**Tethered underwater inspection vehicle**

**Who and why**
- Inspection contractors check quay walls, hulls and dams from small boats, often with a crew of two.
- Each order is for one customer. Instruments get changed and repaired, so modules must come out separately.

**Volume and cost**
- 30 a year.
- Making cost at most 9,000 euros each, with no tooling that 30 units can't repay.

**Size and handling**
- At most 500 wide, 650 long and 400 mm high, tether aside. At most 13 kg.
- Snatched lift at the carrying point, or haul on the tether: 220 N. Second hold at the side: 110 N.
- Stands on a deck tilted 20 degrees.

**Performance**
- 100 m deep (10 bar), IP68, fresh water and sea, 0 to 30 °C, long days in the sun.
- 0.8 m/s ahead and 0.35 m/s sideways, fully equipped. Holds depth, roll and pitch facing a wall.
- Just floats, level within 5 degrees.
- 1.5 hours on a charge at 60 W average. Customers' chargers are for 14.4 V lithium-ion.
- Battery changed on deck without tools and without opening the electronics.
- Satellite fix at the surface.

**Must carry**
- Zoom camera block, 40 x 42 x 74 mm behind a 48 mm lens, and a fixed pilot's camera.
- Two lights of 1,000 lumens.
- Forward-facing Doppler log, 66 x 29 mm, and echo sounder, 48 x 30 mm.
- Four hydrophones, no two closer than 175 mm.
- Tether: 4.5 mm, one twisted pair, 1.5 kN braid.

**Maker**
- A small marine-equipment workshop with printers, saws, a lathe, a mill and an electronics bench. Suppliers nearby do moulding, casting, welding, sheet work, routing, rubber, coating and circuit boards.

# The design

**What the water asks for**

Fully equipped, the vehicle shows about 0.10 m² to the front. At 0.8 m/s that drags 0.5 x 1,000 x 0.64 x 0.10 = 32 N. Sideways, even a full block of 585 x 350 mm at 0.35 m/s drags about 14 N, with a drag coefficient of 1.1. At 100 m, 10 bar presses on everything dry. On deck, the 220 N snatch rules.

**Seven thrusters, four of them at an angle**

Two thrusters pointing straight ahead would need 16 N each, just above the 15 N that I estimate for a 76 mm propeller at its continuous current, and they give no sideways force. I put four level thrusters at the corners, turned 35 degrees. Ahead, each needs 32 / (4 x cos 35°) = 9.8 N; sideways, 14 / (4 x sin 35°) = 6 N. At 45 degrees the first figure would rise to 11.3 N for sideways force that isn't needed.

Running ahead, the bow pair blows aft and outward, clear of the body. It does that in reverse, so the blades have a symmetrical section.

One upright thruster in the middle would sit where the electronics must go, and couldn't control roll or pitch. Three do both: two in wells, 210 mm apart, and one 294 mm further aft.

**Motors that live in the water**

A sealed motor with a gearbox needs a shaft seal at 10 bar. A flooded outrunner with an epoxy-sealed stator needs neither. It gives 0.2 N m at 10 A; 9.8 N of thrust takes roughly 0.13 N m. The 5 mm shaft runs in two PPS bushes with a water film. The blades clear the duct by 1.5 mm.

All seven at rated torque draw 7 x 62 W / 14.4 V = 30 A from a pack good for 35 A. The four corners at peak draw 4 x 197 / 14.4 = 55 A, against 60 A for 10 s. The autopilot scales thrust to stay inside both limits.

**A wet body round dry tubes**

A dry streamlined hull looks simple, but a 2.5 mm plastic skin of 95 mm radius would buckle at about 0.1 bar. So the body floods, and only cylinders stay dry: main housing, battery pod, camera tube and lamps.

The main tube is 100 mm outside with a 3 mm wall in 6061. Taken as endlessly long, it buckles at 69,000 / (4 x 0.91) x (3 / 48.5)³ = 4.5 MPa, or 45 bar. Each cap is a plug with two O-rings squeezed 20%. The camera's 8 mm acrylic window sees about 12 MPa over its 50 mm opening.

The battery could share the main tube, but then each change would open the electronics. It gets its own pod underneath, which keeps weight low, held by four thumb screws and one plug.

**Floating without a bigger tank**

Longer housings would add lift, but also length and metal. I fill spare room, mostly high in the body, with rigid PVC foam that bears 30 bar, and put more in an A-shaped frame above the deck. That frame also carries the aerials on top. Foam slabs and steel trim weights are cheap to change when a customer changes an instrument. Holes in the crown, shroud and hydrophone domes let air out, so trim doesn't vary with depth.

**One plate carries everything**

An 8 mm ASA plate is the chassis. Pegs of 8.8 and 10.8 mm round the screws take the shear from arms and cradles. The tail is narrow and slotted for the battery lead, so two skids rib it against the aft thruster's 30 N. They also hold that thruster's cone 13 mm off the deck. Four feet of the lower shell reach up to the plate, so the skin carries no standing load.

**Hands, hauling and the tether**

The handle's posts stand on the rear clamp of the main housing. A 220 N pull straight up acts 113 mm aft of their roots: 24.9 N m over two sections of 16 x 14 mm is 24 MPa, before the frame shares any. The posts print lying, so this stress runs along the layers.

The tether bends over a fairlead of 22.5 mm radius, five diameters. A stop potted to its braid takes the haul, and the connector takes none.

The side grip has a 70 mm lever: 110 N gives 7.7 N m. If its tenon took nothing, its M5 screw would feel about 800 N.

**Made thirty at a time**

If moulds for the shells cost 30,000 euros, that would be 1,000 on each of the first 30 vehicles. So the cost aim rules out moulds. Shells, arms, ducts and clamps are printed in ASA, which stands sunlight. Each shell prints as two upright halves, which are dowelled, bonded, filled and lacquered. Chassis, frame plates and foam are routed. Caps are turned and the tubes bored from drawn stock, both anodised. Legs and tray are laser-cut and bent. Propellers, motors, speed controllers, sockets and sensors are bought.

**Leads that unplug**

No joint is spliced in the water. Every outside lead has a moulded plug. On the rear cap and the afterdeck, only plugs of one pin-out fit each other; in the bow, the log's 14.4 V plug and the sounder's 5 V plug are told apart only by labels. A swap would put 14.4 V on the sounder, so one of the two needs a plug and elbow with another number of poles. Motors, hydrophones and battery plug into the rear cap. Lamps, zoom camera and tether end in four pairs on the afterdeck, so the upper shell comes off with everything on it but the shroud, which is removed first. Each controller has its own 20 A fuse. Heat from the boards goes through two aluminium shoes to the tube wall.

The hydrophones sit on the corner thrusters. That gives the widest spacing, at the price of motor noise, which the receiver must filter.

**Building and servicing**

1. Build the thrusters; close and vacuum-test the three housings.
2. Bolt cradles, arms, upright thrusters, instruments and skids to the chassis; glue on the lower foam and screw on the lower shell.
3. Add corner thrusters, lay in and clamp the main housing, and plug its rear cap from the middle outward.
4. Glue in the upper foam; screw on the upper shell with its lamps.
5. Fit legs, handle, camera, shroud, frame, tether and pod, then trim in a tank.

For service, the main housing lifts out once the upper shell and clamps are off and its leads unplugged. A well thruster comes out once the upper shell and a stern thruster are off, with a long driver through notches and foam.

**Check against the brief**

- Size: met, about 440 x 585 x 360 mm, up to the tether's connector, and 368 mm high with the larger pack.
- Mass: about 11.7 kg once trimmed to float, 11.9 kg with the larger pack, and 12.2 kg with the sea-water weights too; under 13 by estimate, to be weighed.
- 220 N lift and haul: 24 MPa at the handle's roots, against some 40 for ASA. What the rear clamp's two M4 screws take, and what the frame does, has to be worked out; joints to be tested.
- 110 N side hold: to be tested; the grip's screw is the weak spot, and its insert's hold in the ASA must first be worked out against the 800 N.
- 20 degree deck: estimated at 23, or 22 on the taller feet; to be tested.
- 100 m and IP68: the main tube has margin, 45 bar against 10; the window's 12 MPa has yet to be set against what acrylic bears over long, repeated dives; to be pressure-tested. Salt: anodised aluminium and 316 screws; to be tested.
- 0 to 30 °C: boards estimated up to 24 K above the water; to be tested. Sun: ASA outside, and for the frame plates and the chassis too, whose tail lies bare behind the shell and would turn brittle in ABS.
- 0.8 and 0.35 m/s: thrust is enough on paper for the vehicle alone; the tether's drag has to be added for the length in the water; to be tested.
- Holding depth, roll and pitch: three upright thrusters; to be tested.
- Floating level: estimated within 3 degrees; to be tested. Sea water needs 20 more weights and four M4 x 40 screws, which go in the box.
- 1.5 h at 60 W: not surely met even by a new pack in mild water, 14.4 x 6.3 = 90.7 Wh nominal against 90; missed near 0 °C, where the cells give less, and as the pack ages. Lamps and electronics take 35 W of the 60. With the corner thrusters at rated torque and all else on, at about 20 A, it lasts some 19 minutes. Against cold and age the pack needs four more cells, 14.4 x 9.45 = 136 Wh, to be tested at 0 °C with aged cells. A third row of four would leave the pod's lead no room to bend, so six must lie abreast, 3 x 18.4 = 55 mm across. That makes the pod, and with it the feet and skids, about 8 mm taller, and more foam must carry the weight. Where that foam and the sea-water weights go has to be worked out: the pod's sides would lie 31 mm from the middle, and the weights hang from 29 mm outward.
- 14.4 V charging: met in voltage; a lead from the pod's plug to the customer's charger goes in the box.
- Battery change: met, though the vehicle must be laid over to reach the pod.
- Satellite fix: to be tested. The trimmed lift of about 0.4 N raises only 40 cm³ out of the water, little more than the aerials. If waves cover them, the satellite aerial must stand higher.
- Cameras, lights, log, sounder and tether: all carried.
- Modules out separately: missed by the echo sounder, one of whose screws lies right in front of the front cradle, and whose mount's two screws lie over the lower shell. That shell needs two key holes under them.
- Hydrophone spacing: met, 200 mm at the closest pair.
- Cost: not costed; every part has to be priced against the 9,000 euros before release. Printing, routing and bought thruster parts serve it.

The handle's 90 mm of free bar is snug for a thick glove. I chose that to keep it inside the frame, but a hand that only half fits can drop 12 kg on a foot. A large hand of 95 mm and 20 mm for the glove need 115 mm, and the bar misses that by 25. The posts and the frame's opening must widen, which costs some foam. The tether's connector, which lies over the port post, must move out too, and how its leads then run has to be worked out.

The model below still has the short bar, the eight cells, the two like bow plugs and no key holes under the sounder. I won't release it until these are changed.

design.py (build123d, millimetres) builds the pieces and their assembly, and ends with product, the parts list, where each made piece names the folder of its shop programs. Its other words: bodies: what moves as one, the first standing still; joins: how the copies of a body hold; joints: a tree, each at 0 in the pose drawn; order: each copy with the way it comes from, and how far; show: about six seconds of the product at work; yearly: how many are made in a year; spec: the ratings, loads, sizes and flows of such a product; drives: what moves each axis; balances: it walks, flies, swims or balances; harnesses: wires and cables with their ends, holds and runs, cut to length; tolerances: datums, sizes and fits that matter, by piece. Part 1 of 4:

FILE: design.py
"""Tethered inspection ROV: seven thrusters, a flooded shell, three dry housings, a zoom camera and a float frame.
The bow points to -y, port is +x."""
import functools
import math

from build123d import *


X, Y, Z = Vector(1, 0, 0), Vector(0, 1, 0), Vector(0, 0, 1)
SIDES, WORDS = (1, -1), {1: "port", -1: "starboard"}
CLEAR = {2.2: 2.5, 2.5: 2.9, 2.9: 3.3, 3: 3.4, 4: 4.5, 5: 5.5}  # clearance holes, ISO 273
PILOT = {2.2: 1.7, 2.9: 2.3}  # for tapping screws
PITCH = {2.5: 0.45, 3: 0.5, 4: 0.7, 5: 0.8, 6: 1, 8: 1.25, 10: 1.5, 16: 1.5}
INSERT_L = {3: 6, 4: 8, 5: 10, 8: 10}
PLAY = 0.3  # between printed pieces
PEG_D, PEG_H, PEG_PLAY = {4: 9, 5: 11}, 4, 0.2  # round each screw from the chassis, a peg locates the piece and takes the shear
CLAMP_GAP = 0.4  # each half of a clamp stops this short of the axis

# ---- Thruster: z runs with the jet from the duct's inlet, the mounting pad lies on +x
DUCT_R, DUCT_BORE_R, DUCT_L = 48.5, 39.5, 52
PAD_X, PAD_W, PAD_Z, PAD_PITCH = 50, 29, 24.5, 19  # 4 x M3 on a 19 mm square
PAD_HOLES = [(a * PAD_PITCH / 2, PAD_Z + b * PAD_PITCH / 2) for a in SIDES for b in SIDES]
HUB_R, HUB_Z = 20, (-10, 6)
TAIL_Z, NOSE_TIP = (45, 77), -36
FOOT_R, FOOT_W, FOOT_Z, FOOT_SCREW_Z, FOOT_SCREW_R = 43.5, 9, 11, 6.5, 45.5
WEB_T, STEM_D, STEM_TOP = 4, 12, 30
SHAFT_D, BUSH_D, BUSH_L, BUSH_FLANGE, BUSH_PRESS = 5, 7, 5, 11, 0.06
BUSH_BORE = 5.08  # closes to 5.04 when pressed in, which leaves a water film of 0.08 on the 4.96 shaft
STATOR_D, STATOR_Z, BELL_D, BELL_Z = 27, (10, 28), 35, (8, 38)
COLLAR_D, COLLAR_L, COLLAR_Z, SHAFT_FLAT = 10, 6, -9.1, 2.1
LEAD_X, LEAD_Y, LEAD_Z, LEAD_POST, LEAD_D = 9, 6, -14, 5, 5.7  # the potted lead leaves along x under the nose cone, beside an arm
DRAIN_ANGLE = 225
FLUTE_Z, FLUTE_D, FLUTE_DEPTH = (FOOT_SCREW_Z, 20), 3, 1  # runs aft from each of the duct's screws but the one at the pad
PROP_R, PROP_Z, PROP_PITCH, BLADES, BLADE_T, PROP_CAP, PROP_SCREW_R = 38, (15, 33), 90, 3, 5, 3, 9
BLADE_FOIL, PROP_BORE = (0.15, 0.62, 0.9, 1, 0.9, 0.62, 0.15), BELL_D + 0.05  # shares of the thickness along the chord
NOSE_SCREW_R, NOSE_SCREW_Z, NOSE_SCREW_ANGLES = 14, -15, (135, 315)

# ---- Where the thrusters stand (middle of the inlet)
THRUST_Z, TOE = 134, 35
BOW_AT, STERN_AT = (181, -187), (114, 139)
WELL_X, WELL_Y, WELL_Z, WELL_R = 105, -74, 96, 48.5
AFT_Y, AFT_Z = 220, 90  # its inlet lies under the jets of the stern thrusters

# ---- Saddle, dome and arms of a corner thruster, in the thruster's frame
SADDLE_Z, PLINTH_X = (10, 45), 55
LUG_X, LUG_Y, LUG_D, MORTISE_Z, MORTISE_W = 31, 44.5, 13, 30, 14
SHOULDER_X, HEEL_L = 23, 15  # the fork's heels bear on the arm's shoulders, so that the thruster can't swing on its bolt
DOME_L, DOME_W, DOME_H, DOME_Z, DOME_WALL, DOME_SCREW_Y, DOME_FLOOR = 72, 48, 24, 21, 2, 18, 3.5
HYDROPHONE_D, HYDROPHONE_H, HYDROPHONE_SINK, HYDROPHONE_LEAD, HYDROPHONE_TURN = 14, 17, 1.5, 6, 35
ARM_T, TENON_LEAD = 20, 1
# inboard from the thruster's axis, height over the chassis, corner radius
BOW_ARM = [(55, 102, 5), (66, 74, 30), (106, 26, 20), (149, 14, 4), (149, 0), (96, 0), (88, 10, 20), (48, 50, 4), (37, 90), (37, 102)]
STERN_ARM = [(55, 102, 5), (69, 70, 30), (76, 22, 12), (92, 14, 3), (92, 0), (56, 0), (54, 30, 20), (46, 50), (37, 90), (37, 102)]
BOW_ARM_SCREWS, STERN_ARM_SCREWS = (103, 141), (62, 86)

# ---- Shell: y, crown, seven points (x, z) down the side, keel
HULL = [
    (-255, 177, (20, 174), (37, 165), (46, 153), (50, 133), (50, 92), (46, 68), (30, 57), 55),
    (-248, 187, (27, 184), (50, 172), (61, 157), (65, 134), (64, 90), (57, 64), (36, 53), 51),
    (-237, 198, (35, 194), (62, 180), (74, 161), (78, 135), (77, 89), (68, 61), (40, 50), 48),
    (-222, 208, (44, 204), (72, 187), (84, 164), (89, 135), (88, 88), (79, 57), (43, 45), 43),
    (-203, 215, (52, 211), (79, 194), (91, 167), (96, 135), (95, 86), (83, 52), (44, 37), 34),
    (-180, 219, (57, 216), (84, 198), (94, 169), (101, 137), (98, 86), (84, 48), (44, 23), 19),
    (-156, 222, (59, 219), (87, 198), (101, 167), (119, 139), (107, 88), (84, 46), (43, 13), 7),
    (-131, 222, (60, 219), (91, 195), (120, 166), (147, 141), (124, 91), (88, 46), (42, 10), 4),
    (-103, 221, (60, 217), (100, 194), (141, 168), (165, 142), (139, 93), (94, 46), (42, 10), 4),
    (-72, 219, (60, 214), (108, 194), (149, 170), (169, 142), (143, 93), (96, 46), (42, 10), 4),
    (-38, 214, (58, 209), (107, 192), (144, 170), (162, 142), (140, 92), (95, 46), (42, 10), 4),
    (-3, 209, (54, 204), (99, 190), (132, 169), (148, 142), (131, 90), (91, 45), (42, 10), 4),
    (30, 201, (48, 197), (86, 185), (113, 166), (126, 141), (114, 88), (82, 44), (40, 10), 4),
    (58, 192, (40, 189), (71, 180), (92, 163), (102, 139), (94, 88), (70, 44), (36, 12), 6),
    (81, 182, (33, 180), (57, 173), (72, 159), (78, 136), (75, 88), (58, 45), (30, 16), 10),
    (100, 173, (26, 171), (45, 166), (56, 155), (60, 134), (59, 90), (48, 48), (25, 21), 15)]
SHELL_WALL, SEAM_Z, SEAM_GAP, CHEEK_Y, CHIN_Y, WELL_LIP, LOWER_WELL_TOP = 2.5, 130, 0.4, -186, -251, 7, 76
# Each shell is printed in two halves, bonded on the centre plane away from the wells, and then filled and lacquered as one
JOINT_W, JOINT_T, DOWEL_D, DOWEL_L, DOWEL_PLAY, DOWEL_BOSS = 6, 2.4, 3, 12, 0.2, 8  # on each half of that joint
DOWELS = {"Upper": [(0, -189, 209), (0, 8, 201), (0, 88, 173)], "Lower": [(0, -232, 52), (0, -192, 33), (0, 80, 15)]}
AIR_VENT_D, AIR_VENT_X, AIR_VENT_Y = 5, 6.5, (-199, -166, -140, -112)  # in the crown under the camera, on both sides of the joint and of the deck rib
MOUTH_W, MOUTH_TOP, MOUTH_CORNER_Z, MOUTH_EDGE_Y = 90, 172, 142, -217
FLANK_WINDOW, FLANK_FACING = [(99, -9, 190, 3), (146, -31, 166, 2), (130, 12, 164, 14), (104, 31, 174, 2)], (6, 3, 7)  # x, y, z, corner radius
CHEEK_RIB_X, CHEEK_RIB_Y, CHEEK_RIB_Z = 87, (-201, -197), (82, 165)
CHEEK_NIB_X, CHEEK_NIB_Y, CHEEK_NIB_Z = 80, (-216, -210), (89, 94)
DECK_RIB_X, DECK_RIB_Y, DECK_RIB_Z, DECK_BOSS_L = 70, (-194, -184), 203, 12  # from the camera's bosses to the legs' pads
FENDER_X, FENDER_Y = 137, (-122, -8)  # the flank is solid where it bridges a well
FENDER_TIP = 165  # the sharp lip of the seam is blunted where the flank is widest
HATCH_W, HATCH_Y = 52, (18, 76)
LAMP_TIES = [((42, -80, 204), (0, 1, 0)), ((25, -2, 198), (-2, 3, 0))]  # face and direction of the bridges under the deck that carry a lamp's lead
DECK_TIE, DECK_TIE_WAY = (40, 30, 216), Vector(0, 1, -1).normalized()  # posts on the afterdeck, for the leads of zoom camera and tether
KEY_WAY_D = 7  # through the foam, in line with each screw of a well thruster
KEY_NOTCH_Y, KEY_NOTCH_W, KEY_NOTCH_FACING = (40, 62), 18, (7, 6, 0)  # where those lines leave the lower shell, cut square to its wall
CHIN_TAB_AT, CHIN_TAB_W, CHIN_TAB_T, CHIN_TAB_Z = 7, 8, 5, 57  # each is screwed to the chassis's edge, this far from its front corner
LAMP_WAY_Z, LAMP_WAY_TURN, LAMP_WAY = 196, 140, (20, 13)  # a lamp's plug and cable pass through the wall of the well
BAY_W, BAY_Y = 90, (-178, 66)
FEET, FOOT_SIZE = [(s * x, y) for s in SIDES for x, y in ((51, -148), (72, -20))], (22, 10)  # of the lower shell, up to the chassis; the vehicle stands a tilt of 23 degrees
SHELL_POSTS = [(s * x, y) for s in SIDES for x, y in ((62, -166), (54, 20))]
SHELL_TIES = (110, -134, 121), (110, -143, 129)  # for a bow thruster's lead and its hydrophone's
TAB_X, TAB_Y, TAB_Z, TAB_T = 110, -6, 172, 4
DECK_Z, DECK_SCREWS = 224, [(s * 30, y) for s in SIDES for y in (-186, -151)]

# ---- Chassis
PLATE_Z, PLATE_T = 62, 8
FLOOR = PLATE_Z + PLATE_T
CHASSIS = [(30, -249, 5), (35, -211, 4), (80, -211, 5), (85, -175, 20), (91, -150, 8), (62, -122, 20), (48, -105, 20), (48, -45, 20),
           (78, -22, 10), (78, 30, 15), (48, 75, 20), (44, 100, 10), (61, 123, 6), (48, 145, 8), (27, 149, 4), (27, 161, 4)]
BATTERY_SLOT = (0, 125, 24, 42)  # x, y, width, length
TIE_SLOTS = [(s * x, y) for s in SIDES for x, y in ((37, -76), (66, 10))]
FRONT_CRADLE_Y, FRONT_CRADLE_T, REAR_CRADLE_Y, REAR_CRADLE_T = -185, 22, -14, 20
CRADLE_W, CRADLE_SCREW_X, YOKE_SCREW_X, YOKE_RING, YOKE_EAR = 63, 45, 57, 8, 12
NUT_SLOT_W, NUT_SLOT_Z = 7.3, (-11.4, -6)  # each yoke's lock nuts slide into its cradle from aft
FRONT_YOKE_TOP, REAR_YOKE_TOP, WING_X = 182, 196, 136
AFT_MOUNT_Y, AFT_MOUNT_W, AFT_MOUNT_T, AFT_MOUNT_SINK, AFT_MOUNT_SCREW_X = 153, 48, 8, 2, 17.5
WING_TIE, YOKE_TIE_X, YOKE_TIE_Z, AFT_TIE = (98, 93), 44, 180, (-11, AFT_Z + 11)  # faces of the bridges for cable ties
SCREEN_X, SCREEN_Z, SCREEN_T = 84, (92, 170), 3  # webs of the front cradle and yoke, which close the bow opening beside the main housing
# Two skids rib the chassis's tail and stand it on the floor; the aft thruster's cone is 13 above the floor and 30 behind their heels.
# Their front screws pass through buttresses of the rear cradle, so that no length of the tail is bare plate.
SKID = [(18, PLATE_Z), (18, 44, 4), (44, 30, 20), (74, 30, 20), (103, 45, 6), (135, 0, 10), (196, 0, 6), (196, 14, 6), (147, 54, 6), (147, PLATE_Z)]  # y, z, corner radius
SKID_WINDOW = [(119, 46, 3), (141, 13, 3), (177, 13, 3), (137, 46, 3)]
SKID_X, SKID_T, SKID_PEG_Y, SKID_PEG_D = 36.2, 9, (59, 104), 6
BUTTRESS_SCREWS, SKID_SCREWS = (25, 46), (70, 140)  # y
BUTTRESS_X, BUTTRESS_END, BUTTRESS_T, BUTTRESS_TOP, BUTTRESS_RIB = (30, 49), 53, 8, 94, 7
GRIP_X, GRIP_Z, GRIP_D, GRIP_L, GRIP_TILT, GRIP_TENON = 206, 116, 19, 74, 38, (12, 8)

# ---- Dry housings: every cap is a plug with two O-rings of 2 mm cord, squeezed 20%
SPIGOT_L, SPIGOT_PLAY, GROOVES, GROOVE_W, GROOVE_DEPTH = 20, 0.1, (10, 14.5), 2.7, 1.6
CAP_FLOOR, CAP_RIM, CAP_SCREW_Z, CAP_SCREW_ANGLES, CAP_THREAD = 8.5, 4, 4.5, (90, 210, 330), 7.5
SEAT_L, SEAT_STOCK = 22, 1  # the drawn tube is bored out for the seals only
LEAD_IN = (0.6, 1.6)  # 20 degrees
RELIEF_L = 7  # a tube's mouth is 0.4 wider than the free O-rings, which pass the screw holes untouched and meet the lead-in behind them
MAIN_Z, MAIN_D, MAIN_BORE, MAIN_Y = 125, 100, 95, (-224, 4)
FRONT_CAP_D, FRONT_CAP_T, REAR_CAP_T = 108, 8, 6
PENETRATOR_M, PENETRATOR_H, SHANK_L = 10, 16, 14
MOTOR_SOCKET, SIGNAL_SOCKET, POD_SOCKET, PIGTAIL = (10, 16, 7), (8, 13, 7), (16, 22, 10), (8, 13, 12)  # thread, across flats, height
# on the rear cap, round the battery's socket: degrees from starboard over the top; a standard socket wrench clears each one's neighbours
MOTOR_RING, MOTOR_ANGLES = 38, {"well starboard": 0, "stern starboard": 45, "stern port": 135, "well port": 180, "bow port": 225, "aft": 270, "bow starboard": 315}
# On the inner ring the hydrophones' sockets take turns with potted pigtails, so that each coupling has 21 mm to the next for the fingers.
SIGNAL_RING, SIGNALS = 23, ["bow starboard hydrophone", "starboard lamp", "bow port hydrophone", "port lamp", "stern port hydrophone", "tether", "stern starboard hydrophone", "zoom camera"]
ELBOW_H, ELBOW_REACH, ELBOW_M, ELBOW_BORE, ELBOW_SHANK, VENT_M = 7, 8, 8, 8.2, 22, 6
# on the front cap: to port, and up from its axis
PORT_AT, PORT_BORE, PORT_GLASS, PORT_GROOVE, PORT_SCREW_R, PORT_EAR_T = (0, 9), 15, (24, 4), (17.6, 21.6, 1.15), 19, 4.2
PORT_PINCH = 0.1  # the bezel's pocket is this much shallower than the glass, so the screws pull the glass onto the cap before the ears seat
FITTING_AT, FITTING_D, FITTING_EAR, FITTING_TURN, FITTING_BORE, FITTING_THREAD = (33, 20), 20, 13, 50, 8, 4.7
FITTING_LEAD_IN = (0.7, 30)  # width and degrees; the bores are reamed to H7 for the stems' seals
ELBOWS, VENTS, NAV_SCREW = [(-20, -12), (33, -7)], [(13, -21), (5, -36)], (10, 30)
ROD_M, ROD_PITCH, ROD_L, ROD_STUD, ROD_AF, ROD_DEPTH = 3, 0.5, 50, 6, 5.5, 6
ROD_X, ROD_RISE, TRAY_Z, TRAY_T, TRAY_W, TRAY_L, TRAY_TAB, TRAY_CORNER, TRAY_EYE = 37, 14, 104, 2, 82, 120, 8, 4, 5
TRAY_Y = MAIN_Y[1] - CAP_FLOOR - ROD_L
BOARD_W, BOARD_L, BOARD_T, BOARD_Y, BOARD_LIFT, BOARD_STACK = 76, 110, 1.6, -117, 3, 20
BOARD_HOLES = [(s * 33, y) for s in SIDES for y in (17, -50)]
POWER_Z = TRAY_Z + TRAY_T + BOARD_LIFT
CONTROL_Z = POWER_Z + BOARD_T + BOARD_STACK
ESC_SIZE, ESC_Y = (5, 30, 17), 38
ESC_X = {"bow port": 16, "bow starboard": -16, "stern port": 23, "stern starboard": -23, "well port": 30, "well starboard": -30, "aft": -9}
COMPUTER_AT, COMPUTER_SIZE, MODEM_AT, MODEM_SIZE, STRIP_INSET = (-15, -9), (40, 40), (21, -9), (28, 40), 2
MODULE_H = 12
# Two heat shoes carry the drawer's free end. Each presses two strips of graphite-wrapped foam on the tube with about 20 N; they slide in on their skin, and are
# squeezed from 4 to 2.7 mm (32%; 25 to 40% over the scatter of the raw bore and the boards), at 0.9 K/W a shoe. The upper shoe takes the 4.5 W of computer and modem
# through a gap pad (3.8 K/W in all, 17 K over the water); the lower one takes the power board's 4 W at full speed through a pad and the tray (5.9 K/W, 24 K).
HEAT_SHOE_R, HEAT_SHOE_L, HEAT_SHOE_FLOOR, HEAT_SHOE_WALL, HEAT_SHOE_SCREW_X, HEAT_SHOE_ACCESS = 44.3, 32, 3, 2, 15, 7
HEAT_SHOE_H = HEAT_SHOE_R - (MAIN_Z - TRAY_Z)
HEAT_STRIP, HEAT_STRIP_Z = (80, 12, 4), 9.5
LOWER_SHOE_Y, UPPER_SHOE_Y, HEAT_SHOE_CHAMFER = -144, BOARD_Y + COMPUTER_AT[1], 0.6
GAP_PAD, BOARD_PAD, BOARD_PAD_Y = (60, 32, 2), (56, 56, 3.5), -94
# on the control board: reference, x, row
SOCKETS = {"velocity log": ("J2", -20, "bow"), "echo sounder": ("J3", 20, "bow"), "status lamp": ("J4", -24, "upright"), "navigation camera": ("J5", 0, "upright"),
           "depth sensor": ("J6", 24, "upright"), "stern starboard hydrophone": ("J7", -30, "stern"), "bow starboard hydrophone": ("J8", -21, "stern"),
           "starboard lamp": ("J9", -12, "stern"), "zoom camera": ("J10", -3, "stern"), "port lamp": ("J11", 6, "stern"), "tether": ("J12", 13.5, "stern"),
           "bow port hydrophone": ("J13", 21.5, "stern"), "stern port hydrophone": ("J14", 30, "stern")}
POD_D, POD_BORE, POD_Y, POD_CAP_T, VALVE_M, VALVE_H = 54, 50, (-156, 24), 4, 10, 14
POD_Z, PACK_PAD = 32, 2  # a ring of 2.5 mm cord takes up the pack's end play
PACK_VENT_D = 6  # that ring seals on the pack's front disc, so the cells reach the relief valve through this hole in it
PACK_PIN_AT, PACK_PIN_L, PACK_PIN_DEPTH = (13, 13), 20, 5  # in the rear cap; it keeps the pack from turning on its leads
STRAP_Y, STRAP_W, STRAP_SCREW_X, STRAP_SCREW_Y, STRAP_WALL, STRAP_SEAT_Z, STRAP_JAW = (-128, 3), 24, 36, 6, 3, 10, 10

# ---- Bow acoustics
DVL_AT, DVL_TILT, DVL_D, DVL_H, DVL_BEAM, DVL_SCREW_R = (0, -266, 48), 19, 66, 29, 22.5, 22
CUP_R, CUP_Z, CUP_D, CUP_DEPTH, GUARD_R, BUMPER_R, GUARD_SCREW_R, GUARD_SCREW_Z = 26, 36, 31, 11, 38, 47, 39, 15
BUMPERS, BUMPER_Z, BUMPER_T = ((20, 62), (122, 160), (200, 250), (290, 340)), (22, 37), 3  # from and to, in degrees
DVL_PLATE, DVL_FOOT_SCREWS = 7, [(s * 19, -241) for s in SIDES]
SOUNDER_AT, SOUNDER_D, SOUNDER_L = (62, -212, 73), 48, 30
SOUNDER_MOUNT_T, SOUNDER_SCREW, SOUNDER_FEET = 14, (6.5, 12), (3, -12)

# ---- Zoom camera and shroud
CAMERA_Z, CAMERA_D, CAMERA_BORE, CAMERA_Y = 288, 76, 70, (-225, -36)
FLANGE_L, FLANGE_BORE, RING_THREAD, RING_D, RING_CLEAR, RING_LIP, RING_L = 15, 50, 74, 80, 63, 3, 20
FLANGE_RELIEF, WINDOW_D, WINDOW_T, CAMERA_CAP_D, CAMERA_CAP_T = (4, 6.5), 72, 8, 94, 8
AERIAL_SOCKETS, CAMERA_VENT = [(-20 * s, 0) for s in SIDES], (-22, 15)  # the vent lies between two of the cap's screws, whose holes are wet
SLED_W, SLED_DROP, SLED_T, SLED_L, SLED_SCREW = 38, 21, 3, 156, (10, -13)
ZOOM_BACK, ZOOM_SIZE, ZOOM_SCREWS, ENCODER_AT, ENCODER_SIZE = 84, (40, 42, 74), (94, 146), 47, (36, 12, 32)
CLAMP_Y, CLAMP_T, CLAMP_W, CLAMP_SCREW_X, SHROUD_SCREW_X = (-205, -132), 16, 47, 42.5, 21.5
SHROUD = [(81, 234), (81, 311), (40, 341)]
SHROUD_WALL, SHROUD_TOP = 3, 341
SHROUD_SIDE = [(-261, 227), (-243, 341), (-62, 341), (-62, 336), (-72, 325), (-93, 311), (-118, 303), (-125, 234), (-249, 234), (-252, 227)]
BEZEL = [(51, 238), (51, 309), (20, 335)]
BEZEL_BACK, BEZEL_SLOT_R, BEZEL_SCREW_ANGLES, BEZEL_SEAT = -241, 44.5, (30, 150, 270), 5
SHROUD_FOAM, SHROUD_FOAM_T, SHROUD_FOAM_Y, SHROUD_FOAMS = [(48, 236, 2), (78, 236, 2), (78, 309), (41, 336, 2), (35, 331, 2), (48, 302, 5)], 25, -228, 4
SHROUD_FOAM_SEAM = 1  # between the slabs, seen through the windows

# ---- Lamps: z runs along the beam from the front of the bezel
LAMP_AT, LAMP_DIP, LAMP_D, LAMP_HEAD_D, LAMP_L = (114, -208, 191), 8, 30, 33, 62
LAMP_THREAD, LAMP_GLASS, LAMP_LIP, LAMP_CLEAR, LAMP_BEZEL_L, LAMP_SEAL, LED_D, LED_L = 30, (28, 4), 2, 25, 14, 24, 21, 16
LAMP_RELIEF, LAMP_RIBS, LAMP_RIB, LAMP_TAP = (-13, -15.5), (-20, -24), (1.2, 1.5), 13  # cooling grooves: front edges; depth and width
LAMP_RING_Z, LAMP_RING_D, LAMP_FOOT_X, LAMP_FOOT_Y, LAMP_FOOT_Z, LAMP_FOOT_T = (-58, -40), 40, 92.5, (-187, -158), 204, 8

# ---- Float frame, legs and handle
FRAME_Z, FRAME_BASE_T, FRAME_CORE_T, FRAME_TOP_T = 302, 5, 30, 3
FRAME_TOP = FRAME_Z + FRAME_BASE_T + FRAME_CORE_T + FRAME_TOP_T
FRAME_ARCH, FRAME_BACK = [(166, 3, 75)], [(191, -68, 40), (158, 33, 30), (29, 204, 8)]
FRAME_HORN, FRAME_TAB = [(162, -103, 5), (188, -104, 14)], [(163, -90, 6), (140, -112, 2), (154, -127, 2), (188, -98, 20)]
FRAME_TAB_HOLE = (32, 5.5, 3)  # from the horn bolt along the leg, to each side, d
FRAME_OPENING = [(147, 19, 18), (33, 168, 8)]
HORN_BOLT, MID_BOLT, REAR_BOLT, SLEEVE_D = (175, -93), (137, 24), (0, 191), 10
FRAME_BOLTS = [(s * x, y) for x, y in (HORN_BOLT, MID_BOLT) for s in SIDES] + [REAR_BOLT]
FRAME_HOLES = [(143, 8, 12), (150, -12, 12), (176, -54, 6), (77, 11, 6), (161, -4, 5), (150, 28, 5)]  # x, y, d
FRAME_SLOTS = [(166, -20, 18, 7, 108), (157, 11, 16, 7, 108), (130, 55, 14, 7, 127), (78, 124, 22, 7, 127), (56, 153, 20, 7, 127), (35, 182, 18, 7, 127), (17, 197, 15, 5, 0)]  # x, y, length, width, angle
AERIAL_AT, AERIAL_SIZE, AERIAL_TURN, AERIAL_HOLE, AERIAL_SCREW = (109, 83), (42, 21, 9), 127, 11, 13
LEG_TURN, LEG_W, LEG_T, LEG_BEND_R, LEG_CORNER, LEG_FOOT_Z = 43, 20, 4, 6, 6, 220
LEG_RUN, LEG_HOLES = (-10, 44, 114, 151), ((0, 5), (25, 4), (130, 4), (143, 4))  # from the horn bolt: ends and bends; holes and their screws
HANDLE_X, HANDLE_W, HANDLE_Z, HANDLE_FOOT_T, HANDLE_SCREW_Y, HANDLE_LEDGE_Y, HANDLE_LEDGE_T, HANDLE_BAR = 57, 20, 210, 9, (-27, -1), 11, 32, (99, 302, 22)
HANDLE_POST_T, HANDLE_COLLAR = 16, (27, 4)  # the bar is free for 90 between its collars; the fingers have 38 to the fairlead and 69 to the frame
POST_TIE, POST_TIE_FACING = (29, 274), (Y - Z).normalized()  # for the aerials' leads
POST_HOLE = (-13, 277, 4)  # y, z, d: in each post's front
# The tether rises from its stop through a bell-mouthed fairlead, half in the handle's cross beam and half in the shoe:
# hauled up it runs straight, and pulled any other way it bends on five diameters
TETHER_D = 4.5
FAIRLEAD_AT, FAIRLEAD_R, FAIRLEAD_D, FAIRLEAD_H = Vector(0, 28, 300), 5 * TETHER_D, 44, 40  # middle of its mouth, radius of its flare
BEAM_T, BEAM_END_H, SHOE_W, SHOE_T, SHOE_SCREW_X = 12, 16, 32, 10, 10.5
STOP_D, STOP_L, STOP_AT = 9, 10, FAIRLEAD_AT - Z * 30  # potted onto the tether's aramid, and shut in under the fairlead's throat
SHOE_SCREWS = [STOP_AT + X * s * SHOE_SCREW_X for s in SIDES]
PLUG_AT, PLUG_WAY, PLUG_D, PLUG_L = Vector(54, 48, 330), Vector(0, 5, 2).normalized(), 11, 72
PLUG_M, PLUG_THREAD = 8, 14

# ---- Buoyancy: rigid PVC foam of 130 kg/m3; the vehicle displaces 11.7 litres, lies within 3 degrees of level, and is trimmed by its weights to just float; outlines (x, z)
FOAM_T = 25
DECK_FOAM, DECK_FOAM_Y, DECK_FOAMS = [(52, 136), (52, 184, 2), (35, 184, 4), (35, 209, 4)], -149, 4
SHOULDER_FOAM = [(72, 104, 3), (95, 138, 10), (88, 172, 20), (79, 196, 20), (56, 210, 20)]
NAPE_FOAM, NAPE_FOAM_T = [(58, 84), (58, 174, 2), (35, 174, 4), (35, 206, 4)], 20
STERN_FOAM, STERN_FOAM_Y = [(10, 82, 4), (10, 102, 3), (55, 102, 3), (55, 88, 20), (50, FLOOR, 2)], 77
BELLY_FOAM, BELLY_FOAM_T = [(44, -8, 3), (84, -8, 3), (81, 5, 3), (61, 5, 4), (61, 14, 4), (79, 15, 3), (76, 30, 60), (64, 58, 60), (51, 81, 20), (41, 97, 2), (41, 20, 4), (44, 16, 4)], 20  # in plan
KEEL_FOAM, KEEL_FOAM_T = [(31, 31, 3), (31, 103, 3)], 12  # in plan, between the skids
# each weight sinks 13 g; sea water takes five more on each screw, which is then an M4 x 40
WEIGHT_SIZE, WEIGHT_STACK, WEIGHT_SCREWS = (14, 28, 5), 2, [(s * 36, y) for s in SIDES for y in (-158, -100)]
FLANK_FOAM = [(54, 80, 3), (84, 80, 3), (84, 99, 5), (119, 99, 3), (126, 118, 20), (126, 140, 20), (121, 155, 3), (101, 155, 3), (99, 175, 3), (68, 190, 3), (68, 172, 3), (54, 172, 3)]
COLLAR_FOAM, COLLAR_FOAM_Y = [(46, -53, 3), (46, 14, 5), (30, 48, 3)], (-123, -169, -194)  # about the camera's axis
QUARTER_FOAM = [(54, 99, 3), (100, 99, 3), (105, 122, 30), (103, 144, 10), (76, 174, 10), (54, 181, 3)]
HAUNCH_FOAM, HAUNCH_FOAM_T = [(54, 108, 3), (86, 108, 3), (89, 132, 20), (88, 149, 20), (72, 168, 20), (54, 176, 3)], 20
CRADLE_FOAM, CRADLE_FOAM_T = [(66, 126), (69, 126), (83, 141, 6), (99, 141, 3), (99, 185, 3), (66, 195, 3)], 18  # over the rear cradle's wing, clear of the yoke


# ---------------------------------------------------------------- features

def seat(at, way=Z, x=None):
    """A place whose z points along way."""
    return Plane(origin=at, z_dir=way, x_dir=x).location


def polar(r, angle, z=0):
    return Vector(r * math.cos(math.radians(angle)), r * math.sin(math.radians(angle)), z)


def across(y):
    """The plane of (x, z) outlines at y; it faces the bow."""
    return Plane.XZ.offset(-y)


def both(half):
    """A half outline and its mirror image."""
    return [*half, *((-x, *rest) for x, *rest in half[::-1])]


def sided(side, at):
    """A point or direction of the port side, on either side."""
    x, y, z = at
    return Vector(side * x, y, z)


def outline(corners):
    """A face from corners (x, y) or (x, y, radius)."""
    runs = []
    for before, corner, after in zip(corners[-1:] + corners[:-1], corners, corners[1:] + corners[:1]):
        p = Vector(*corner[:2])
        if len(corner) == 2:
            runs.append([p])
            continue
        a, b = ((Vector(*q[:2]) - p).normalized() for q in (before, after))
        half, r = math.acos(a.dot(b)) / 2, corner[2]
        runs.append([p + a * (r / math.tan(half)), p + (a + b).normalized() * (r / math.sin(half) - r), p + b * (r / math.tan(half))])
    edges = []
    for run, following in zip(runs, runs[1:] + runs[:1]):
        edges += [Edge.make_three_point_arc(*run)] if len(run) == 3 else []
        edges.append(Edge.make_line(run[-1], following[0]))
    return Face(Wire(edges))


def prism(plane, corners, length, mode=Mode.ADD):
    extrude(plane * outline(list(corners)), amount=length, dir=plane.z_dir, mode=mode)


def turned(profile, mode=Mode.ADD, plane=Plane.XZ):
    """Revolves corners (r, z) about z."""
    revolve(plane * outline(list(profile)), Axis(plane.origin, plane.y_dir), mode=mode)


def block(xs, ys, zs, mode=Mode.ADD):
    with Locations(tuple(sum(span) / 2 for span in (xs, ys, zs))):
        Box(*(abs(b - a) for a, b in (xs, ys, zs)), mode=mode)


def bosses(spots, way, d, length, mode=Mode.ADD):
    with Locations(*(seat(at, way) for at in spots)):
        Cylinder(d / 2, length, align=(Align.CENTER, Align.CENTER, Align.MIN), mode=mode)


def holes(spots, way, d, depth):
    bosses(spots, way, d, depth, Mode.SUBTRACT)


def insert_holes(spots, way, size):
    holes(spots, way, size + 1, INSERT_L[size] + 2)


def tapped(spots, way, size, depth):
    """Blind tapped holes, drilled four pitches deeper than the thread."""
    holes(spots, way, size, depth)
    holes(spots, way, size - PITCH[size], depth + 4 * PITCH[size])


def open_seat(at, way, outward, d, depth):
    """A counterbore that runs out to one side."""
    with BuildSketch(Plane(origin=at, x_dir=outward, z_dir=way)) as slot:
        with Locations((d / 2, 0)):
            SlotCenterToCenter(d, d)
    extrude(slot.sketch, amount=depth, mode=Mode.SUBTRACT)


def tie_bridge(at, facing, height, along=Y):
    """A post with a slot for a cable tie; the cable lies on its face at."""
    with Locations(seat(at, -facing, along)):
        Box(10, 5, height, align=(Align.CENTER, Align.CENTER, Align.MIN))
        with Locations((0, 0, 3.2)):
            Box(4.5, 5, 2.4, mode=Mode.SUBTRACT)


def lead_ins(spots, way, d, size=0.5, angle=45):
    with Locations(*(seat(at, way) for at in spots)):
        Cone(d / 2 + size, d / 2 - 0.1, (size + 0.1) / math.tan(math.radians(angle)), align=(Align.CENTER, Align.CENTER, Align.MIN), mode=Mode.SUBTRACT)


def pegs(spots, size):
    """Chamfered pegs under a foot, each with the hole for its screw's insert."""
    r, ends = (PEG_D[size] - PEG_PLAY) / 2, [Vector(at) - Z * PEG_H for at in spots]
    for end in ends:
        turned([(0, 0), (r - 0.5, 0), (r, 0.5), (r, PEG_H), (0, PEG_H)], plane=Plane(origin=end, x_dir=X, z_dir=-Y))
    insert_holes(ends, Z, size)


# ---------------------------------------------------------------- thruster

def make_duct():
    """Nozzle with its mounting pad, and the tail cone on four vanes."""
    with BuildPart() as duct:
        turned([(43, 0), (DUCT_R, 0, 3), (DUCT_R, 21, 10), (47, 26, 10), (46.5, DUCT_L), (44.5, DUCT_L), (DUCT_BORE_R, 34, 30), (DUCT_BORE_R, 5, 8)])
        with BuildSketch(Plane.YZ.offset(PAD_X)):
            with Locations((0, PAD_Z)):
                RectangleRounded(PAD_W, PAD_W, 4)
        extrude(amount=-7)
        with BuildSketch(Plane.XZ):
            with BuildLine():
                Polyline((0.8, TAIL_Z[1]), (0, TAIL_Z[1]), (0, TAIL_Z[0]), (HUB_R, TAIL_Z[0]))
                RadiusArc((HUB_R, TAIL_Z[0]), (0.8, TAIL_Z[1]), -48)
            make_face()
        revolve(axis=Axis.Z)
        for angle in range(45, 360, 90):
            vane = Plane(origin=polar(1, angle + 90), x_dir=polar(1, angle), z_dir=polar(1, angle - 90))
            prism(vane, [(16, TAIL_Z[0] + 1), (42, 38), (45.5, DUCT_L), (16, DUCT_L)], 2)
        with BuildSketch():
            with PolarLocations(FOOT_R - 4, 4):
                Rectangle(8, FOOT_W + PLAY)
        extrude(amount=FOOT_Z, mode=Mode.SUBTRACT)
        for angle in range(0, 360, 90):
            holes([polar(FOOT_R - 1, angle, FOOT_SCREW_Z)], polar(1, angle), CLEAR[2.2], 6)
            holes([polar(FOOT_SCREW_R, angle, FOOT_SCREW_Z)], polar(1, angle), 5, 6)
        holes([polar(DUCT_R + FLUTE_D / 2 - FLUTE_DEPTH, angle, FLUTE_Z[0]) for angle in (90, 180, 270)], Z, FLUTE_D, FLUTE_Z[1] - FLUTE_Z[0])
        insert_holes([(PAD_X, y, z) for y, z in PAD_HOLES], -X, 3)
    return duct.part


def make_motor_base():
    """Hub with the bearing tube, on four swept arms."""
    stem = (STEM_D - PLAY) / 2
    with BuildPart() as base:
        turned([(HUB_R, HUB_Z[0]), (HUB_R, HUB_Z[1]), (7.5, HUB_Z[1]), (7.5, STATOR_Z[0]), (stem, STATOR_Z[0]), (stem, STEM_TOP - 0.5),
                (stem - 0.5, STEM_TOP), (0, STEM_TOP), (0, -WEB_T / 2), (HUB_R - 3, -WEB_T / 2), (HUB_R - 3, HUB_Z[0])])
        for angle in range(0, 360, 90):
            arm = Plane(origin=(0, 0, 0), x_dir=polar(1, angle), z_dir=polar(1, angle - 90))
            prism(arm.offset(-2), [(HUB_R - 1, HUB_Z[0]), (HUB_R + 1, HUB_Z[0]), (40, 2), (40, FOOT_Z), (HUB_R - 1, HUB_Z[1] - 1)], 4)
            prism(arm.offset(-FOOT_W / 2), [(38, 3), (FOOT_R - 0.6, 1), (FOOT_R, 1.6), (FOOT_R, FOOT_Z - 0.6), (FOOT_R - 0.6, FOOT_Z), (38, FOOT_Z)], FOOT_W)
            holes([polar(FOOT_R, angle, FOOT_SCREW_Z)], polar(-1, angle), PILOT[2.2], 5.5)
        screws = [polar(NOSE_SCREW_R, a, HUB_Z[0]) for a in NOSE_SCREW_ANGLES]
        bosses(screws, Z, 8, 9)
        holes(screws, Z, PILOT[2.9], 10)
        holes([(0, 0, HUB_Z[0])], Z, BUSH_D, 50)
        with BuildSketch(Plane.XY.offset(HUB_Z[0])):  # open to the rim, so that the stator goes on with its lead and plug
            SlotCenterPoint((HUB_R, LEAD_Y), (LEAD_X, LEAD_Y), LEAD_D + 0.5)
        extrude(amount=HUB_Z[1] - HUB_Z[0], dir=Z, mode=Mode.SUBTRACT)
        drain = Plane(origin=polar(HUB_R - 5, DRAIN_ANGLE), x_dir=polar(1, DRAIN_ANGLE + 90), z_dir=polar(1, DRAIN_ANGLE))  # also admits the collar's key
        prism(drain, [(-2.5, HUB_Z[0]), (2.5, HUB_Z[0]), (2.5, -3, 2), (-2.5, -3, 2)], 6, Mode.SUBTRACT)
    return base.part


def make_nose_cone():
    with BuildPart() as nose:
        with BuildSketch(Plane.XZ):
            with BuildLine():
                Polyline((0, NOSE_TIP), (0, HUB_Z[0]), (HUB_R, HUB_Z[0]), (HUB_R, NOSE_TIP + HUB_R))
                RadiusArc((HUB_R, NOSE_TIP + HUB_R), (0, NOSE_TIP), HUB_R)
            make_face()
        revolve(axis=Axis.Z)
        prism(Plane(origin=(LEAD_X - 4, LEAD_Y, 0), x_dir=Y, z_dir=X), [(-4, HUB_Z[0]), (4, HUB_Z[0]), (4, LEAD_Z - 4.5, 2), (-4, LEAD_Z - 4.5, 2)], HUB_R, Mode.SUBTRACT)
        screws = [polar(NOSE_SCREW_R, a, NOSE_SCREW_Z) for a in NOSE_SCREW_ANGLES]
        holes(screws, Z, CLEAR[2.9], 6)
        for at in screws:
            open_seat(at, -Z, Vector(at.X, at.Y), 6.5, HUB_R)
    return nose.part


def propeller(hand):
    """Three blades of a biconvex foil section, which pulls ahead and astern."""
    rise, sections = PROP_Z[1] - PROP_Z[0], []
    for k, share in enumerate(BLADE_FOIL):
        z, half = rise * k / (len(BLADE_FOIL) - 1), BLADE_T * share / 2
        strip = outline([(HUB_R - 3, -half), (PROP_R + 2, -half), (PROP_R + 2, half), (HUB_R - 3, half)])
        sections.append(Pos(0, 0, PROP_Z[0] + z) * Rot(0, 0, hand * 360 * z / PROP_PITCH) * strip.outer_wire())
    blade = Solid.make_loft(sections)
    with BuildPart() as prop:
        with PolarLocations(0, BLADES):
            add(blade)
        turned([(0, PROP_Z[0] - 0.5), (PROP_R, PROP_Z[0] - 0.5, 5), (PROP_R, PROP_Z[1] + 0.5, 5), (0, PROP_Z[1] + 0.5)], Mode.INTERSECT)
        bosses([(0, 0, BELL_Z[0])], Z, 2 * HUB_R, BELL_Z[1] + PROP_CAP - BELL_Z[0])
        holes([(0, 0, BELL_Z[0])], Z, PROP_BORE, BELL_Z[1] - BELL_Z[0])
        lead_ins([(0, 0, BELL_Z[0])], Z, PROP_BORE)
        holes([(s * PROP_SCREW_R, 0, BELL_Z[1]) for s in SIDES], Z, CLEAR[3], PROP_CAP)
        holes([(0, s * PROP_SCREW_R, BELL_Z[1]) for s in SIDES], Z, 5, PROP_CAP)  # cooling water
    return prop.part


def make_right_propeller():
    return propeller(1)


def make_left_propeller():
    return propeller(-1)


def make_stator():
    """Nine wound teeth in epoxy, with the post that carries the lead."""
    with BuildPart() as stator:
        with BuildSketch(Plane.XY.offset(STATOR_Z[0])):
            Circle(STATOR_D / 2)
            Circle(STEM_D / 2, mode=Mode.SUBTRACT)
            with PolarLocations(STATOR_D / 2, 9, start_angle=14):
                Rectangle(6, 1.5, mode=Mode.SUBTRACT)
        extrude(amount=STATOR_Z[1] - STATOR_Z[0])
        bosses([(LEAD_X, LEAD_Y, LEAD_Z - 3.5)], Z, LEAD_POST, STATOR_Z[0] - LEAD_Z + 3.5)
    return stator.part


def make_rotor():
    with BuildPart() as rotor:
        shaft, end = SHAFT_D / 2 - 0.02, COLLAR_Z - 0.1
        turned([(0, end), (shaft - 0.4, end), (shaft, end + 0.4), (shaft, STEM_TOP + 1.1), (5, STEM_TOP + 1.1), (5, 32), (STATOR_D / 2 + 0.5, 32),
                (STATOR_D / 2 + 0.5, BELL_Z[0]), (BELL_D / 2, BELL_Z[0]), (BELL_D / 2, BELL_Z[1] - 0.5), (BELL_D / 2 - 0.5, BELL_Z[1]), (0, BELL_Z[1])])
        block((SHAFT_FLAT, 3), (-3, 3), (end, COLLAR_Z + COLLAR_L - 0.3), Mode.SUBTRACT)
        holes([(s * PROP_SCREW_R, 0, BELL_Z[1]) for s in SIDES], -Z, 3, 6)
        holes([(0, s * PROP_SCREW_R, BELL_Z[1]) for s in SIDES], -Z, 5, 6)
    return rotor.part


def make_bush():
    r = (BUSH_D + BUSH_PRESS) / 2
    with BuildPart() as bush:
        turned([(BUSH_BORE / 2, 1 - BUSH_L), (r - 0.3, 1 - BUSH_L), (r, 1.5 - BUSH_L), (r, 0), (BUSH_FLANGE / 2, 0), (BUSH_FLANGE / 2, 1), (BUSH_BORE / 2, 1)])
    return bush.part


def make_shaft_collar():
    with BuildPart() as collar:  # DIN 705 A5
        add(sleeve(COLLAR_D, SHAFT_D, COLLAR_L))
        holes([(0, 0, COLLAR_L / 2)], X, 3, COLLAR_D)
    return collar.part


def saddle(fork, spare=False):
    """Hood over a corner duct: the dome's plinth, a forked lug for the arm on side fork, and maybe a spare lug for accessories opposite."""
    length = SADDLE_Z[1] - SADDLE_Z[0]
    lug, sides = (LUG_X, fork * LUG_Y, SADDLE_Z[0]), (fork, -fork)[:1 + spare]
    with BuildPart() as hood:
        with BuildSketch(Plane.YZ.offset(PLINTH_X)):
            with Locations((0, DOME_Z)):
                Ellipse(DOME_W / 2 + 1, DOME_L / 2 + 1)
        extrude(amount=-9)
        for s in sides:
            prism(Plane.XY.offset(SADDLE_Z[0]), [(40, 0), (53.5, 0), (50, s * 26, 40), (LUG_X + 10, s * (LUG_Y + 1), 6), (LUG_X + 2, s * (LUG_Y + 5)), (LUG_X - 6, s * (LUG_Y - 4))], length)
        bosses([(LUG_X, s * LUG_Y, SADDLE_Z[0]) for s in sides], Z, LUG_D, length)
        sole, heel = SHOULDER_X, fork * (LUG_Y + HEEL_L)
        prism(Plane.XY.offset(SADDLE_Z[0]), [(sole, fork * (LUG_Y - 4)), (sole, heel), (sole + 4, heel), (LUG_X + 4, fork * (LUG_Y + 4)), (LUG_X + 4, fork * (LUG_Y - 4))], length)
        Cylinder(DUCT_R + PLAY, 4 * DUCT_L, mode=Mode.SUBTRACT)
        half = PAD_W / 2 + PLAY
        block((DUCT_BORE_R, PAD_X), (-half, half), (PAD_Z - half, PAD_Z + half), Mode.SUBTRACT)
        block((0, LUG_X + 7.2), (fork * 28, fork * 62), (MORTISE_Z - MORTISE_W / 2, MORTISE_Z + MORTISE_W / 2), Mode.SUBTRACT)
        holes([lug], Z, CLEAR[4], length)
        insert_holes([lug], Z, 4)
        if spare:
            insert_holes([(LUG_X, -fork * LUG_Y, SADDLE_Z[1])], -Z, 4)
        holes([(PLINTH_X, y, z) for y, z in PAD_HOLES], -X, CLEAR[3], 6)
        holes([(PLINTH_X, s * DOME_SCREW_Y, PAD_Z) for s in SIDES], -X, PILOT[2.9], 7)
        holes([(PLINTH_X, 0, PAD_Z)], -X, HYDROPHONE_D + PLAY, HYDROPHONE_SINK)
    return hood.part


def make_right_saddle():
    return saddle(1)


def make_left_saddle():
    return saddle(-1)


def make_lugged_saddle():
    return saddle(-1, spare=True)


def dome_body(wall):
    """Elliptic sections: height, and their share of the base."""
    rows = [(0, 1), (0.3, 0.93), (0.6, 0.79), (0.85, 0.6), (1, 0.4)]
    return Solid.make_loft([Wire([Edge.make_ellipse(DOME_L / 2 * f - wall, DOME_W / 2 * f - wall, Plane.XY.offset(h * (DOME_H - wall)))]) for h, f in rows])


def make_dome():
    """Slotted cover of a hydrophone; x points to the thruster's tail."""
    screws = [(PAD_Z - DOME_Z, s * DOME_SCREW_Y, 0) for s in SIDES]
    with BuildPart() as room:
        add(dome_body(DOME_WALL))
        holes(screws, Z, 9.5, DOME_H)
    with BuildPart() as dome:
        add(dome_body(0))
        add(room.part, mode=Mode.SUBTRACT)
        holes(screws, Z, CLEAR[2.9], DOME_H)
        holes([(x, y, DOME_FLOOR) for x, y, _ in screws], Z, 6.2, DOME_H)
        for s, (x, y, _) in zip(SIDES, screws):
            open_seat((x, y, 7), Z, Y * s, 6.2, DOME_H)
            with BuildSketch(Plane(origin=(13, s * 4, 9), x_dir=polar(1, s * 55 + 90), z_dir=polar(1, s * 55))):
                RectangleRounded(21, 6, 2)
            extrude(amount=24, mode=Mode.SUBTRACT)
            way = 180 + s * HYDROPHONE_TURN
            with BuildSketch(Plane(origin=Vector(PAD_Z - DOME_Z, 0, 0) + polar(16, way), x_dir=polar(1, way + 90), z_dir=polar(1, way))):
                SlotOverall(17, 6, rotation=90)
            extrude(amount=22, mode=Mode.SUBTRACT)
        holes([(6, 0, DOME_H)], -Z, 7, 0.6)
        holes([(6, 0, DOME_H)], -Z, 2.5, 2 * DOME_WALL)  # lets trapped air out
    return dome.part


def make_hydrophone():
    with BuildPart() as hydrophone:
        turned([(0, 0), (HYDROPHONE_D / 2, 0), (HYDROPHONE_D / 2, HYDROPHONE_H, 4), (0, HYDROPHONE_H)])
    return hydrophone.part


def arm(corners, screws):
    """Stands on the chassis under the thruster's axis, x inboard; its tenon enters the saddle's fork."""
    axis = THRUST_Z - FLOOR
    with BuildPart() as part:
        prism(across(ARM_T / 2), corners, ARM_T)
        holes([(0, -ARM_T, axis)], Y, 2 * (DUCT_R + PLAY), 2 * ARM_T)
        for s in SIDES:
            block((30, 80), (s * (MORTISE_W - PLAY) / 2, s * ARM_T), (axis + SHOULDER_X, axis + 50), Mode.SUBTRACT)
        cheeks = [f for f in part.faces().filter_by(Plane.XZ) if abs(f.center().Y) < MORTISE_W / 2]
        chamfer([edge for f in cheeks for edge in f.edges().sort_by(Axis.Z)[1:]], TENON_LEAD)
        holes([(LUG_Y, -ARM_T, axis + LUG_X)], Y, CLEAR[4], 2 * ARM_T)
        pegs([(u, 0, 0) for u in screws], 5)
    return part.part


def make_bow_arm():
    return arm(BOW_ARM, BOW_ARM_SCREWS)


def make_stern_arm():
    return arm(STERN_ARM, STERN_ARM_SCREWS)


def corner_place(side, end):
    """A corner thruster's frame; end is -1 at the bow and 1 at the stern."""
    x, y = BOW_AT if end < 0 else STERN_AT
    way = polar(1, 90 + TOE)
    return seat((side * x, y, THRUST_Z), (side * way.X, end * way.Y, 0), Z)

def arm_place(side, end):
    at, inboard = (corner_place(side, end) * Pos(0, 0, MORTISE_Z)).position, polar(-1, TOE)
    return seat((at.X, at.Y, FLOOR), Z, (side * inboard.X, end * inboard.Y, 0))


# ---------------------------------------------------------------- shell

@functools.cache
def hull(inset=0.0):
    """The smooth body through the stations, or the same a wall further in."""
    rings = [[Vector(0, y, keel), *(Vector(x, y, z) for x, z in side[::-1]), Vector(0, y, crown), *(Vector(-x, y, z) for x, z in side)] for y, crown, *side, keel in HULL]
    sections, last = [], len(rings) - 1
    for k, ring in enumerate(rings):
        fore, aft, points = rings[max(k - 1, 0)], rings[min(k + 1, last)], []
        for i, p in enumerate(ring):
            normal = (ring[(i + 1) % len(ring)] - ring[i - 1]).cross(aft[i] - fore[i]).normalized()
            flat = Vector(normal.X, 0, normal.Z)
            points.append(p + flat * (inset / flat.length ** 2) + Y * (0.1 * inset * ((k == last) - (k == 0))))
        sections.append(Wire([Edge.make_spline(points, periodic=True, parameters=list(range(len(points) + 1)))]))
    return Solid.make_loft(sections)


def hull_with_wells(inset):
    with BuildPart() as body:
        add(hull(inset))
        with Locations(*(seat((s * WELL_X, WELL_Y, SEAM_Z), Z, X * s) for s in SIDES)):
            Cylinder(WELL_R + inset, 300, mode=Mode.SUBTRACT)
        lips = [e for f in body.faces().filter_by(GeomType.CYLINDER) for e in f.edges() if e.geom_type != GeomType.LINE and e.center().Z > SEAM_Z + 15]
        fillet(lips, WELL_LIP - inset)
    return body.part


@functools.cache
def skin():
    return hull_with_wells(0) - hull_with_wells(SHELL_WALL)


def joint_flange(level):
    """Runs inside the crown or the keel, with a boss for each dowel."""
    column, inward = (1, -1) if level == "Upper" else (-1, 1)
    with BuildPart() as flange:
        with BuildSketch(Plane.YZ):
            with BuildLine():
                root = Spline([(station[0], station[column] + inward * SHELL_WALL / 2) for station in HULL])
                edge = Spline([(station[0], station[column] + inward * JOINT_W) for station in HULL])
                Line(root @ 0, edge @ 0)
                Line(root @ 1, edge @ 1)
            make_face()
        extrude(amount=JOINT_T, both=True)
        block((-DOWEL_L, DOWEL_L), (HULL[0][0] + 2, HULL[-1][0] - 2), (0, DECK_Z), Mode.INTERSECT)
        bosses([Vector(at) - X * DOWEL_BOSS for at in DOWELS[level]], X, DOWEL_BOSS, 2 * DOWEL_BOSS)
    return flange.part


def half_shell(whole, dowels, side):
    with BuildPart() as half:
        add(whole)
        split(bisect_by=Plane.YZ, keep=Keep.TOP if side > 0 else Keep.BOTTOM)
        holes(dowels, X * side, DOWEL_D + DOWEL_PLAY, DOWEL_L / 2 + 0.4)
        lead_ins(dowels, X * side, DOWEL_D + DOWEL_PLAY)
    return half.part


def seam_notches():
    """Where the bow arms and the thrusters' leads pass between the two shells."""
    for s in SIDES:
        prism(Plane(arm_place(s, -1) * across(ARM_T / 2 + 1).location), [(55, 12), (100, 12), (100, 80), (55, 80)], ARM_T + 2, Mode.SUBTRACT)
        prism(Plane.YZ.offset(s * 146 - 30), [(-149, 122, 5), (-129, 122, 5), (-129, 147, 5), (-149, 147, 5)], 60, Mode.SUBTRACT)
        prism(Plane.YZ.offset(s * 70 - 25), [(78, 118, 5), (110, 118), (110, 150), (78, 150, 5)], 50, Mode.SUBTRACT)


def leg_place(side):
    way = polar(-1, LEG_TURN)
    return seat((side * HORN_BOLT[0], HORN_BOLT[1], FRAME_Z - LEG_T), Z, (side * way.X, way.Y, 0))


def leg_screws(z):
    spots = [(leg_place(s) * Pos(run, 0, 0)).position for s in SIDES for run, _ in LEG_HOLES[2:]]
    return [(p.X, p.Y, z) for p in spots]


def handle_screws(z):
    return [(s * HANDLE_X, y, z) for s in SIDES for y in HANDLE_SCREW_Y]


def lamp_screws(z, sides=SIDES):
    return [(s * LAMP_FOOT_X, y, z) for s in sides for y in LAMP_FOOT_Y]


def chin_tab_place(side):
    """On the chassis's edge; z points out of it, and x up."""
    corner, following = (sided(side, (x, y, PLATE_Z + PLATE_T / 2)) for x, y, _ in CHASSIS[2:4])
    along = (following - corner).normalized()
    return seat(corner + along * CHIN_TAB_AT, along.cross(Z) * side, Z)


WELL_SCREWS = [(WELL_X + x, WELL_Z + z) for x, z in PAD_HOLES]


@functools.cache
def upper_shell():
    with BuildPart() as nibs:
        for s in SIDES:
            block((s * CHEEK_NIB_X, s * WELL_X), CHEEK_NIB_Y, CHEEK_NIB_Z)
        add(hull(SHELL_WALL / 2), mode=Mode.INTERSECT)
    with BuildPart() as ribs:
        for s in SIDES:
            block((s * CHEEK_RIB_X, s * WELL_X), CHEEK_RIB_Y, CHEEK_RIB_Z)
        block((-DECK_RIB_X, DECK_RIB_X), DECK_RIB_Y, (DECK_RIB_Z, DECK_Z))
        for (x, fore), (_, aft) in (DECK_SCREWS[:2], DECK_SCREWS[2:]):
            block((x - 5, x + 5), (fore, aft), (DECK_Z - DECK_BOSS_L, DECK_Z))
        for s in SIDES:
            for at, along in LAMP_TIES:
                tie_bridge(sided(s, at), -Z, DECK_Z - at[2], sided(s, along))
        add(hull(SHELL_WALL / 2), mode=Mode.INTERSECT)
    with BuildPart() as shell:
        add(skin())
        add(ribs.part)
        add(joint_flange("Upper"))
        prism(Plane.YZ.offset(-200), [(-300, MOUTH_CORNER_Z + 4), (MOUTH_EDGE_Y, MOUTH_CORNER_Z + 4, 6), (MOUTH_EDGE_Y, FLOOR), (CHEEK_Y, FLOOR), (CHEEK_Y, SEAM_Z),
                                      (150, SEAM_Z), (150, 300), (-300, 300)], 400, Mode.INTERSECT)
        with BuildSketch(across(-203)) as mouth:
            with BuildLine():
                Polyline((-MOUTH_W, MOUTH_CORNER_Z), (-MOUTH_W + 3, PLATE_Z), (MOUTH_W - 3, PLATE_Z), (MOUTH_W, MOUTH_CORNER_Z))
                ThreePointArc((MOUTH_W, MOUTH_CORNER_Z), (0, MOUTH_TOP), (-MOUTH_W, MOUTH_CORNER_Z))
            make_face()
            fillet(mouth.vertices().group_by(Axis.Y)[-1], 10)
        extrude(amount=70, mode=Mode.SUBTRACT)
        holes([(s * WELL_X, WELL_Y, WELL_Z) for s in SIDES], Z, 2 * (WELL_R + SHELL_WALL + 1), DUCT_L)  # the ducts carry the wells on
        seam_notches()
        holes([(s * AIR_VENT_X, y, DECK_Z) for s in SIDES for y in AIR_VENT_Y], -Z, AIR_VENT_D, DECK_Z - DECK_RIB_Z)
        add(nibs.part)
        for s in SIDES:
            flank = Plane(origin=(s * TAB_X, TAB_Y, TAB_Z), z_dir=(s * FLANK_FACING[0], *FLANK_FACING[1:]))
            prism(flank, [(*tuple(flank.to_local_coords(Vector(s * x, y, z)))[:2], r) for x, y, z, r in FLANK_WINDOW], 30, Mode.SUBTRACT)
            way = polar(1, 90 + s * LAMP_WAY_TURN)
            with BuildSketch(Plane(origin=Vector(s * WELL_X, WELL_Y, LAMP_WAY_Z), x_dir=Z.cross(way), z_dir=way)):
                SlotOverall(*LAMP_WAY)
            extrude(amount=WELL_R + 2 * SHELL_WALL, mode=Mode.SUBTRACT)
            prism(Plane.XY.offset(TAB_Z), [(s * TAB_X - 8, WELL_Y + WELL_R + 0.5), (s * TAB_X + 8, WELL_Y + WELL_R + 0.5), (s * TAB_X + 7, TAB_Y + 7, 5), (s * TAB_X - 7, TAB_Y + 7, 5)], TAB_T)
        prism(Plane.XY.offset(160), both([(HATCH_W / 2, HATCH_Y[0], 10), (HATCH_W / 2, HATCH_Y[1], 10)]), 60, Mode.SUBTRACT)
        for s in SIDES:
            x, y, z = sided(s, DECK_TIE)
            prism(Plane.YZ.offset(x - 2.5), [(y - 7.5, z - 1), (y - 1, z - 7.5), (y - 1, z - 18.5), (y - 16, z - 15)], 5)
            tie_bridge((x, y, z), X.cross(DECK_TIE_WAY), 7, DECK_TIE_WAY)
        # pads for the legs, the handle, the lamps and the camera
        with BuildSketch(Plane.XY.offset(FRONT_YOKE_TOP)):
            for outer, inner in (leg_screws(0)[:2], leg_screws(0)[2:]):
                SlotCenterPoint((Vector(outer) + inner) / 2, outer, 15)
        extrude(amount=LEG_FOOT_Z - FRONT_YOKE_TOP)
        with BuildSketch(Plane.XY.offset(REAR_YOKE_TOP)):
            with Locations(*((s * HANDLE_X, REAR_CRADLE_Y) for s in SIDES)):
                RectangleRounded(HANDLE_W + 2, 40, 6)
        extrude(amount=HANDLE_Z - REAR_YOKE_TOP)
        bosses(lamp_screws(LAMP_FOOT_Z), -Z, 9, 26)
        bosses([(x, y, DECK_Z) for x, y in DECK_SCREWS], -Z, 14, DECK_BOSS_L)
        holes(leg_screws(LEG_FOOT_Z) + handle_screws(HANDLE_Z + 5), -Z, CLEAR[4], LEG_FOOT_Z - FRONT_YOKE_TOP)
        holes([(s * TAB_X, TAB_Y, TAB_Z) for s in SIDES], Z, CLEAR[4], TAB_T)
        insert_holes(lamp_screws(LAMP_FOOT_Z), -Z, 3)
        insert_holes([(x, y, DECK_Z) for x, y in DECK_SCREWS], -Z, 4)
    return shell.part
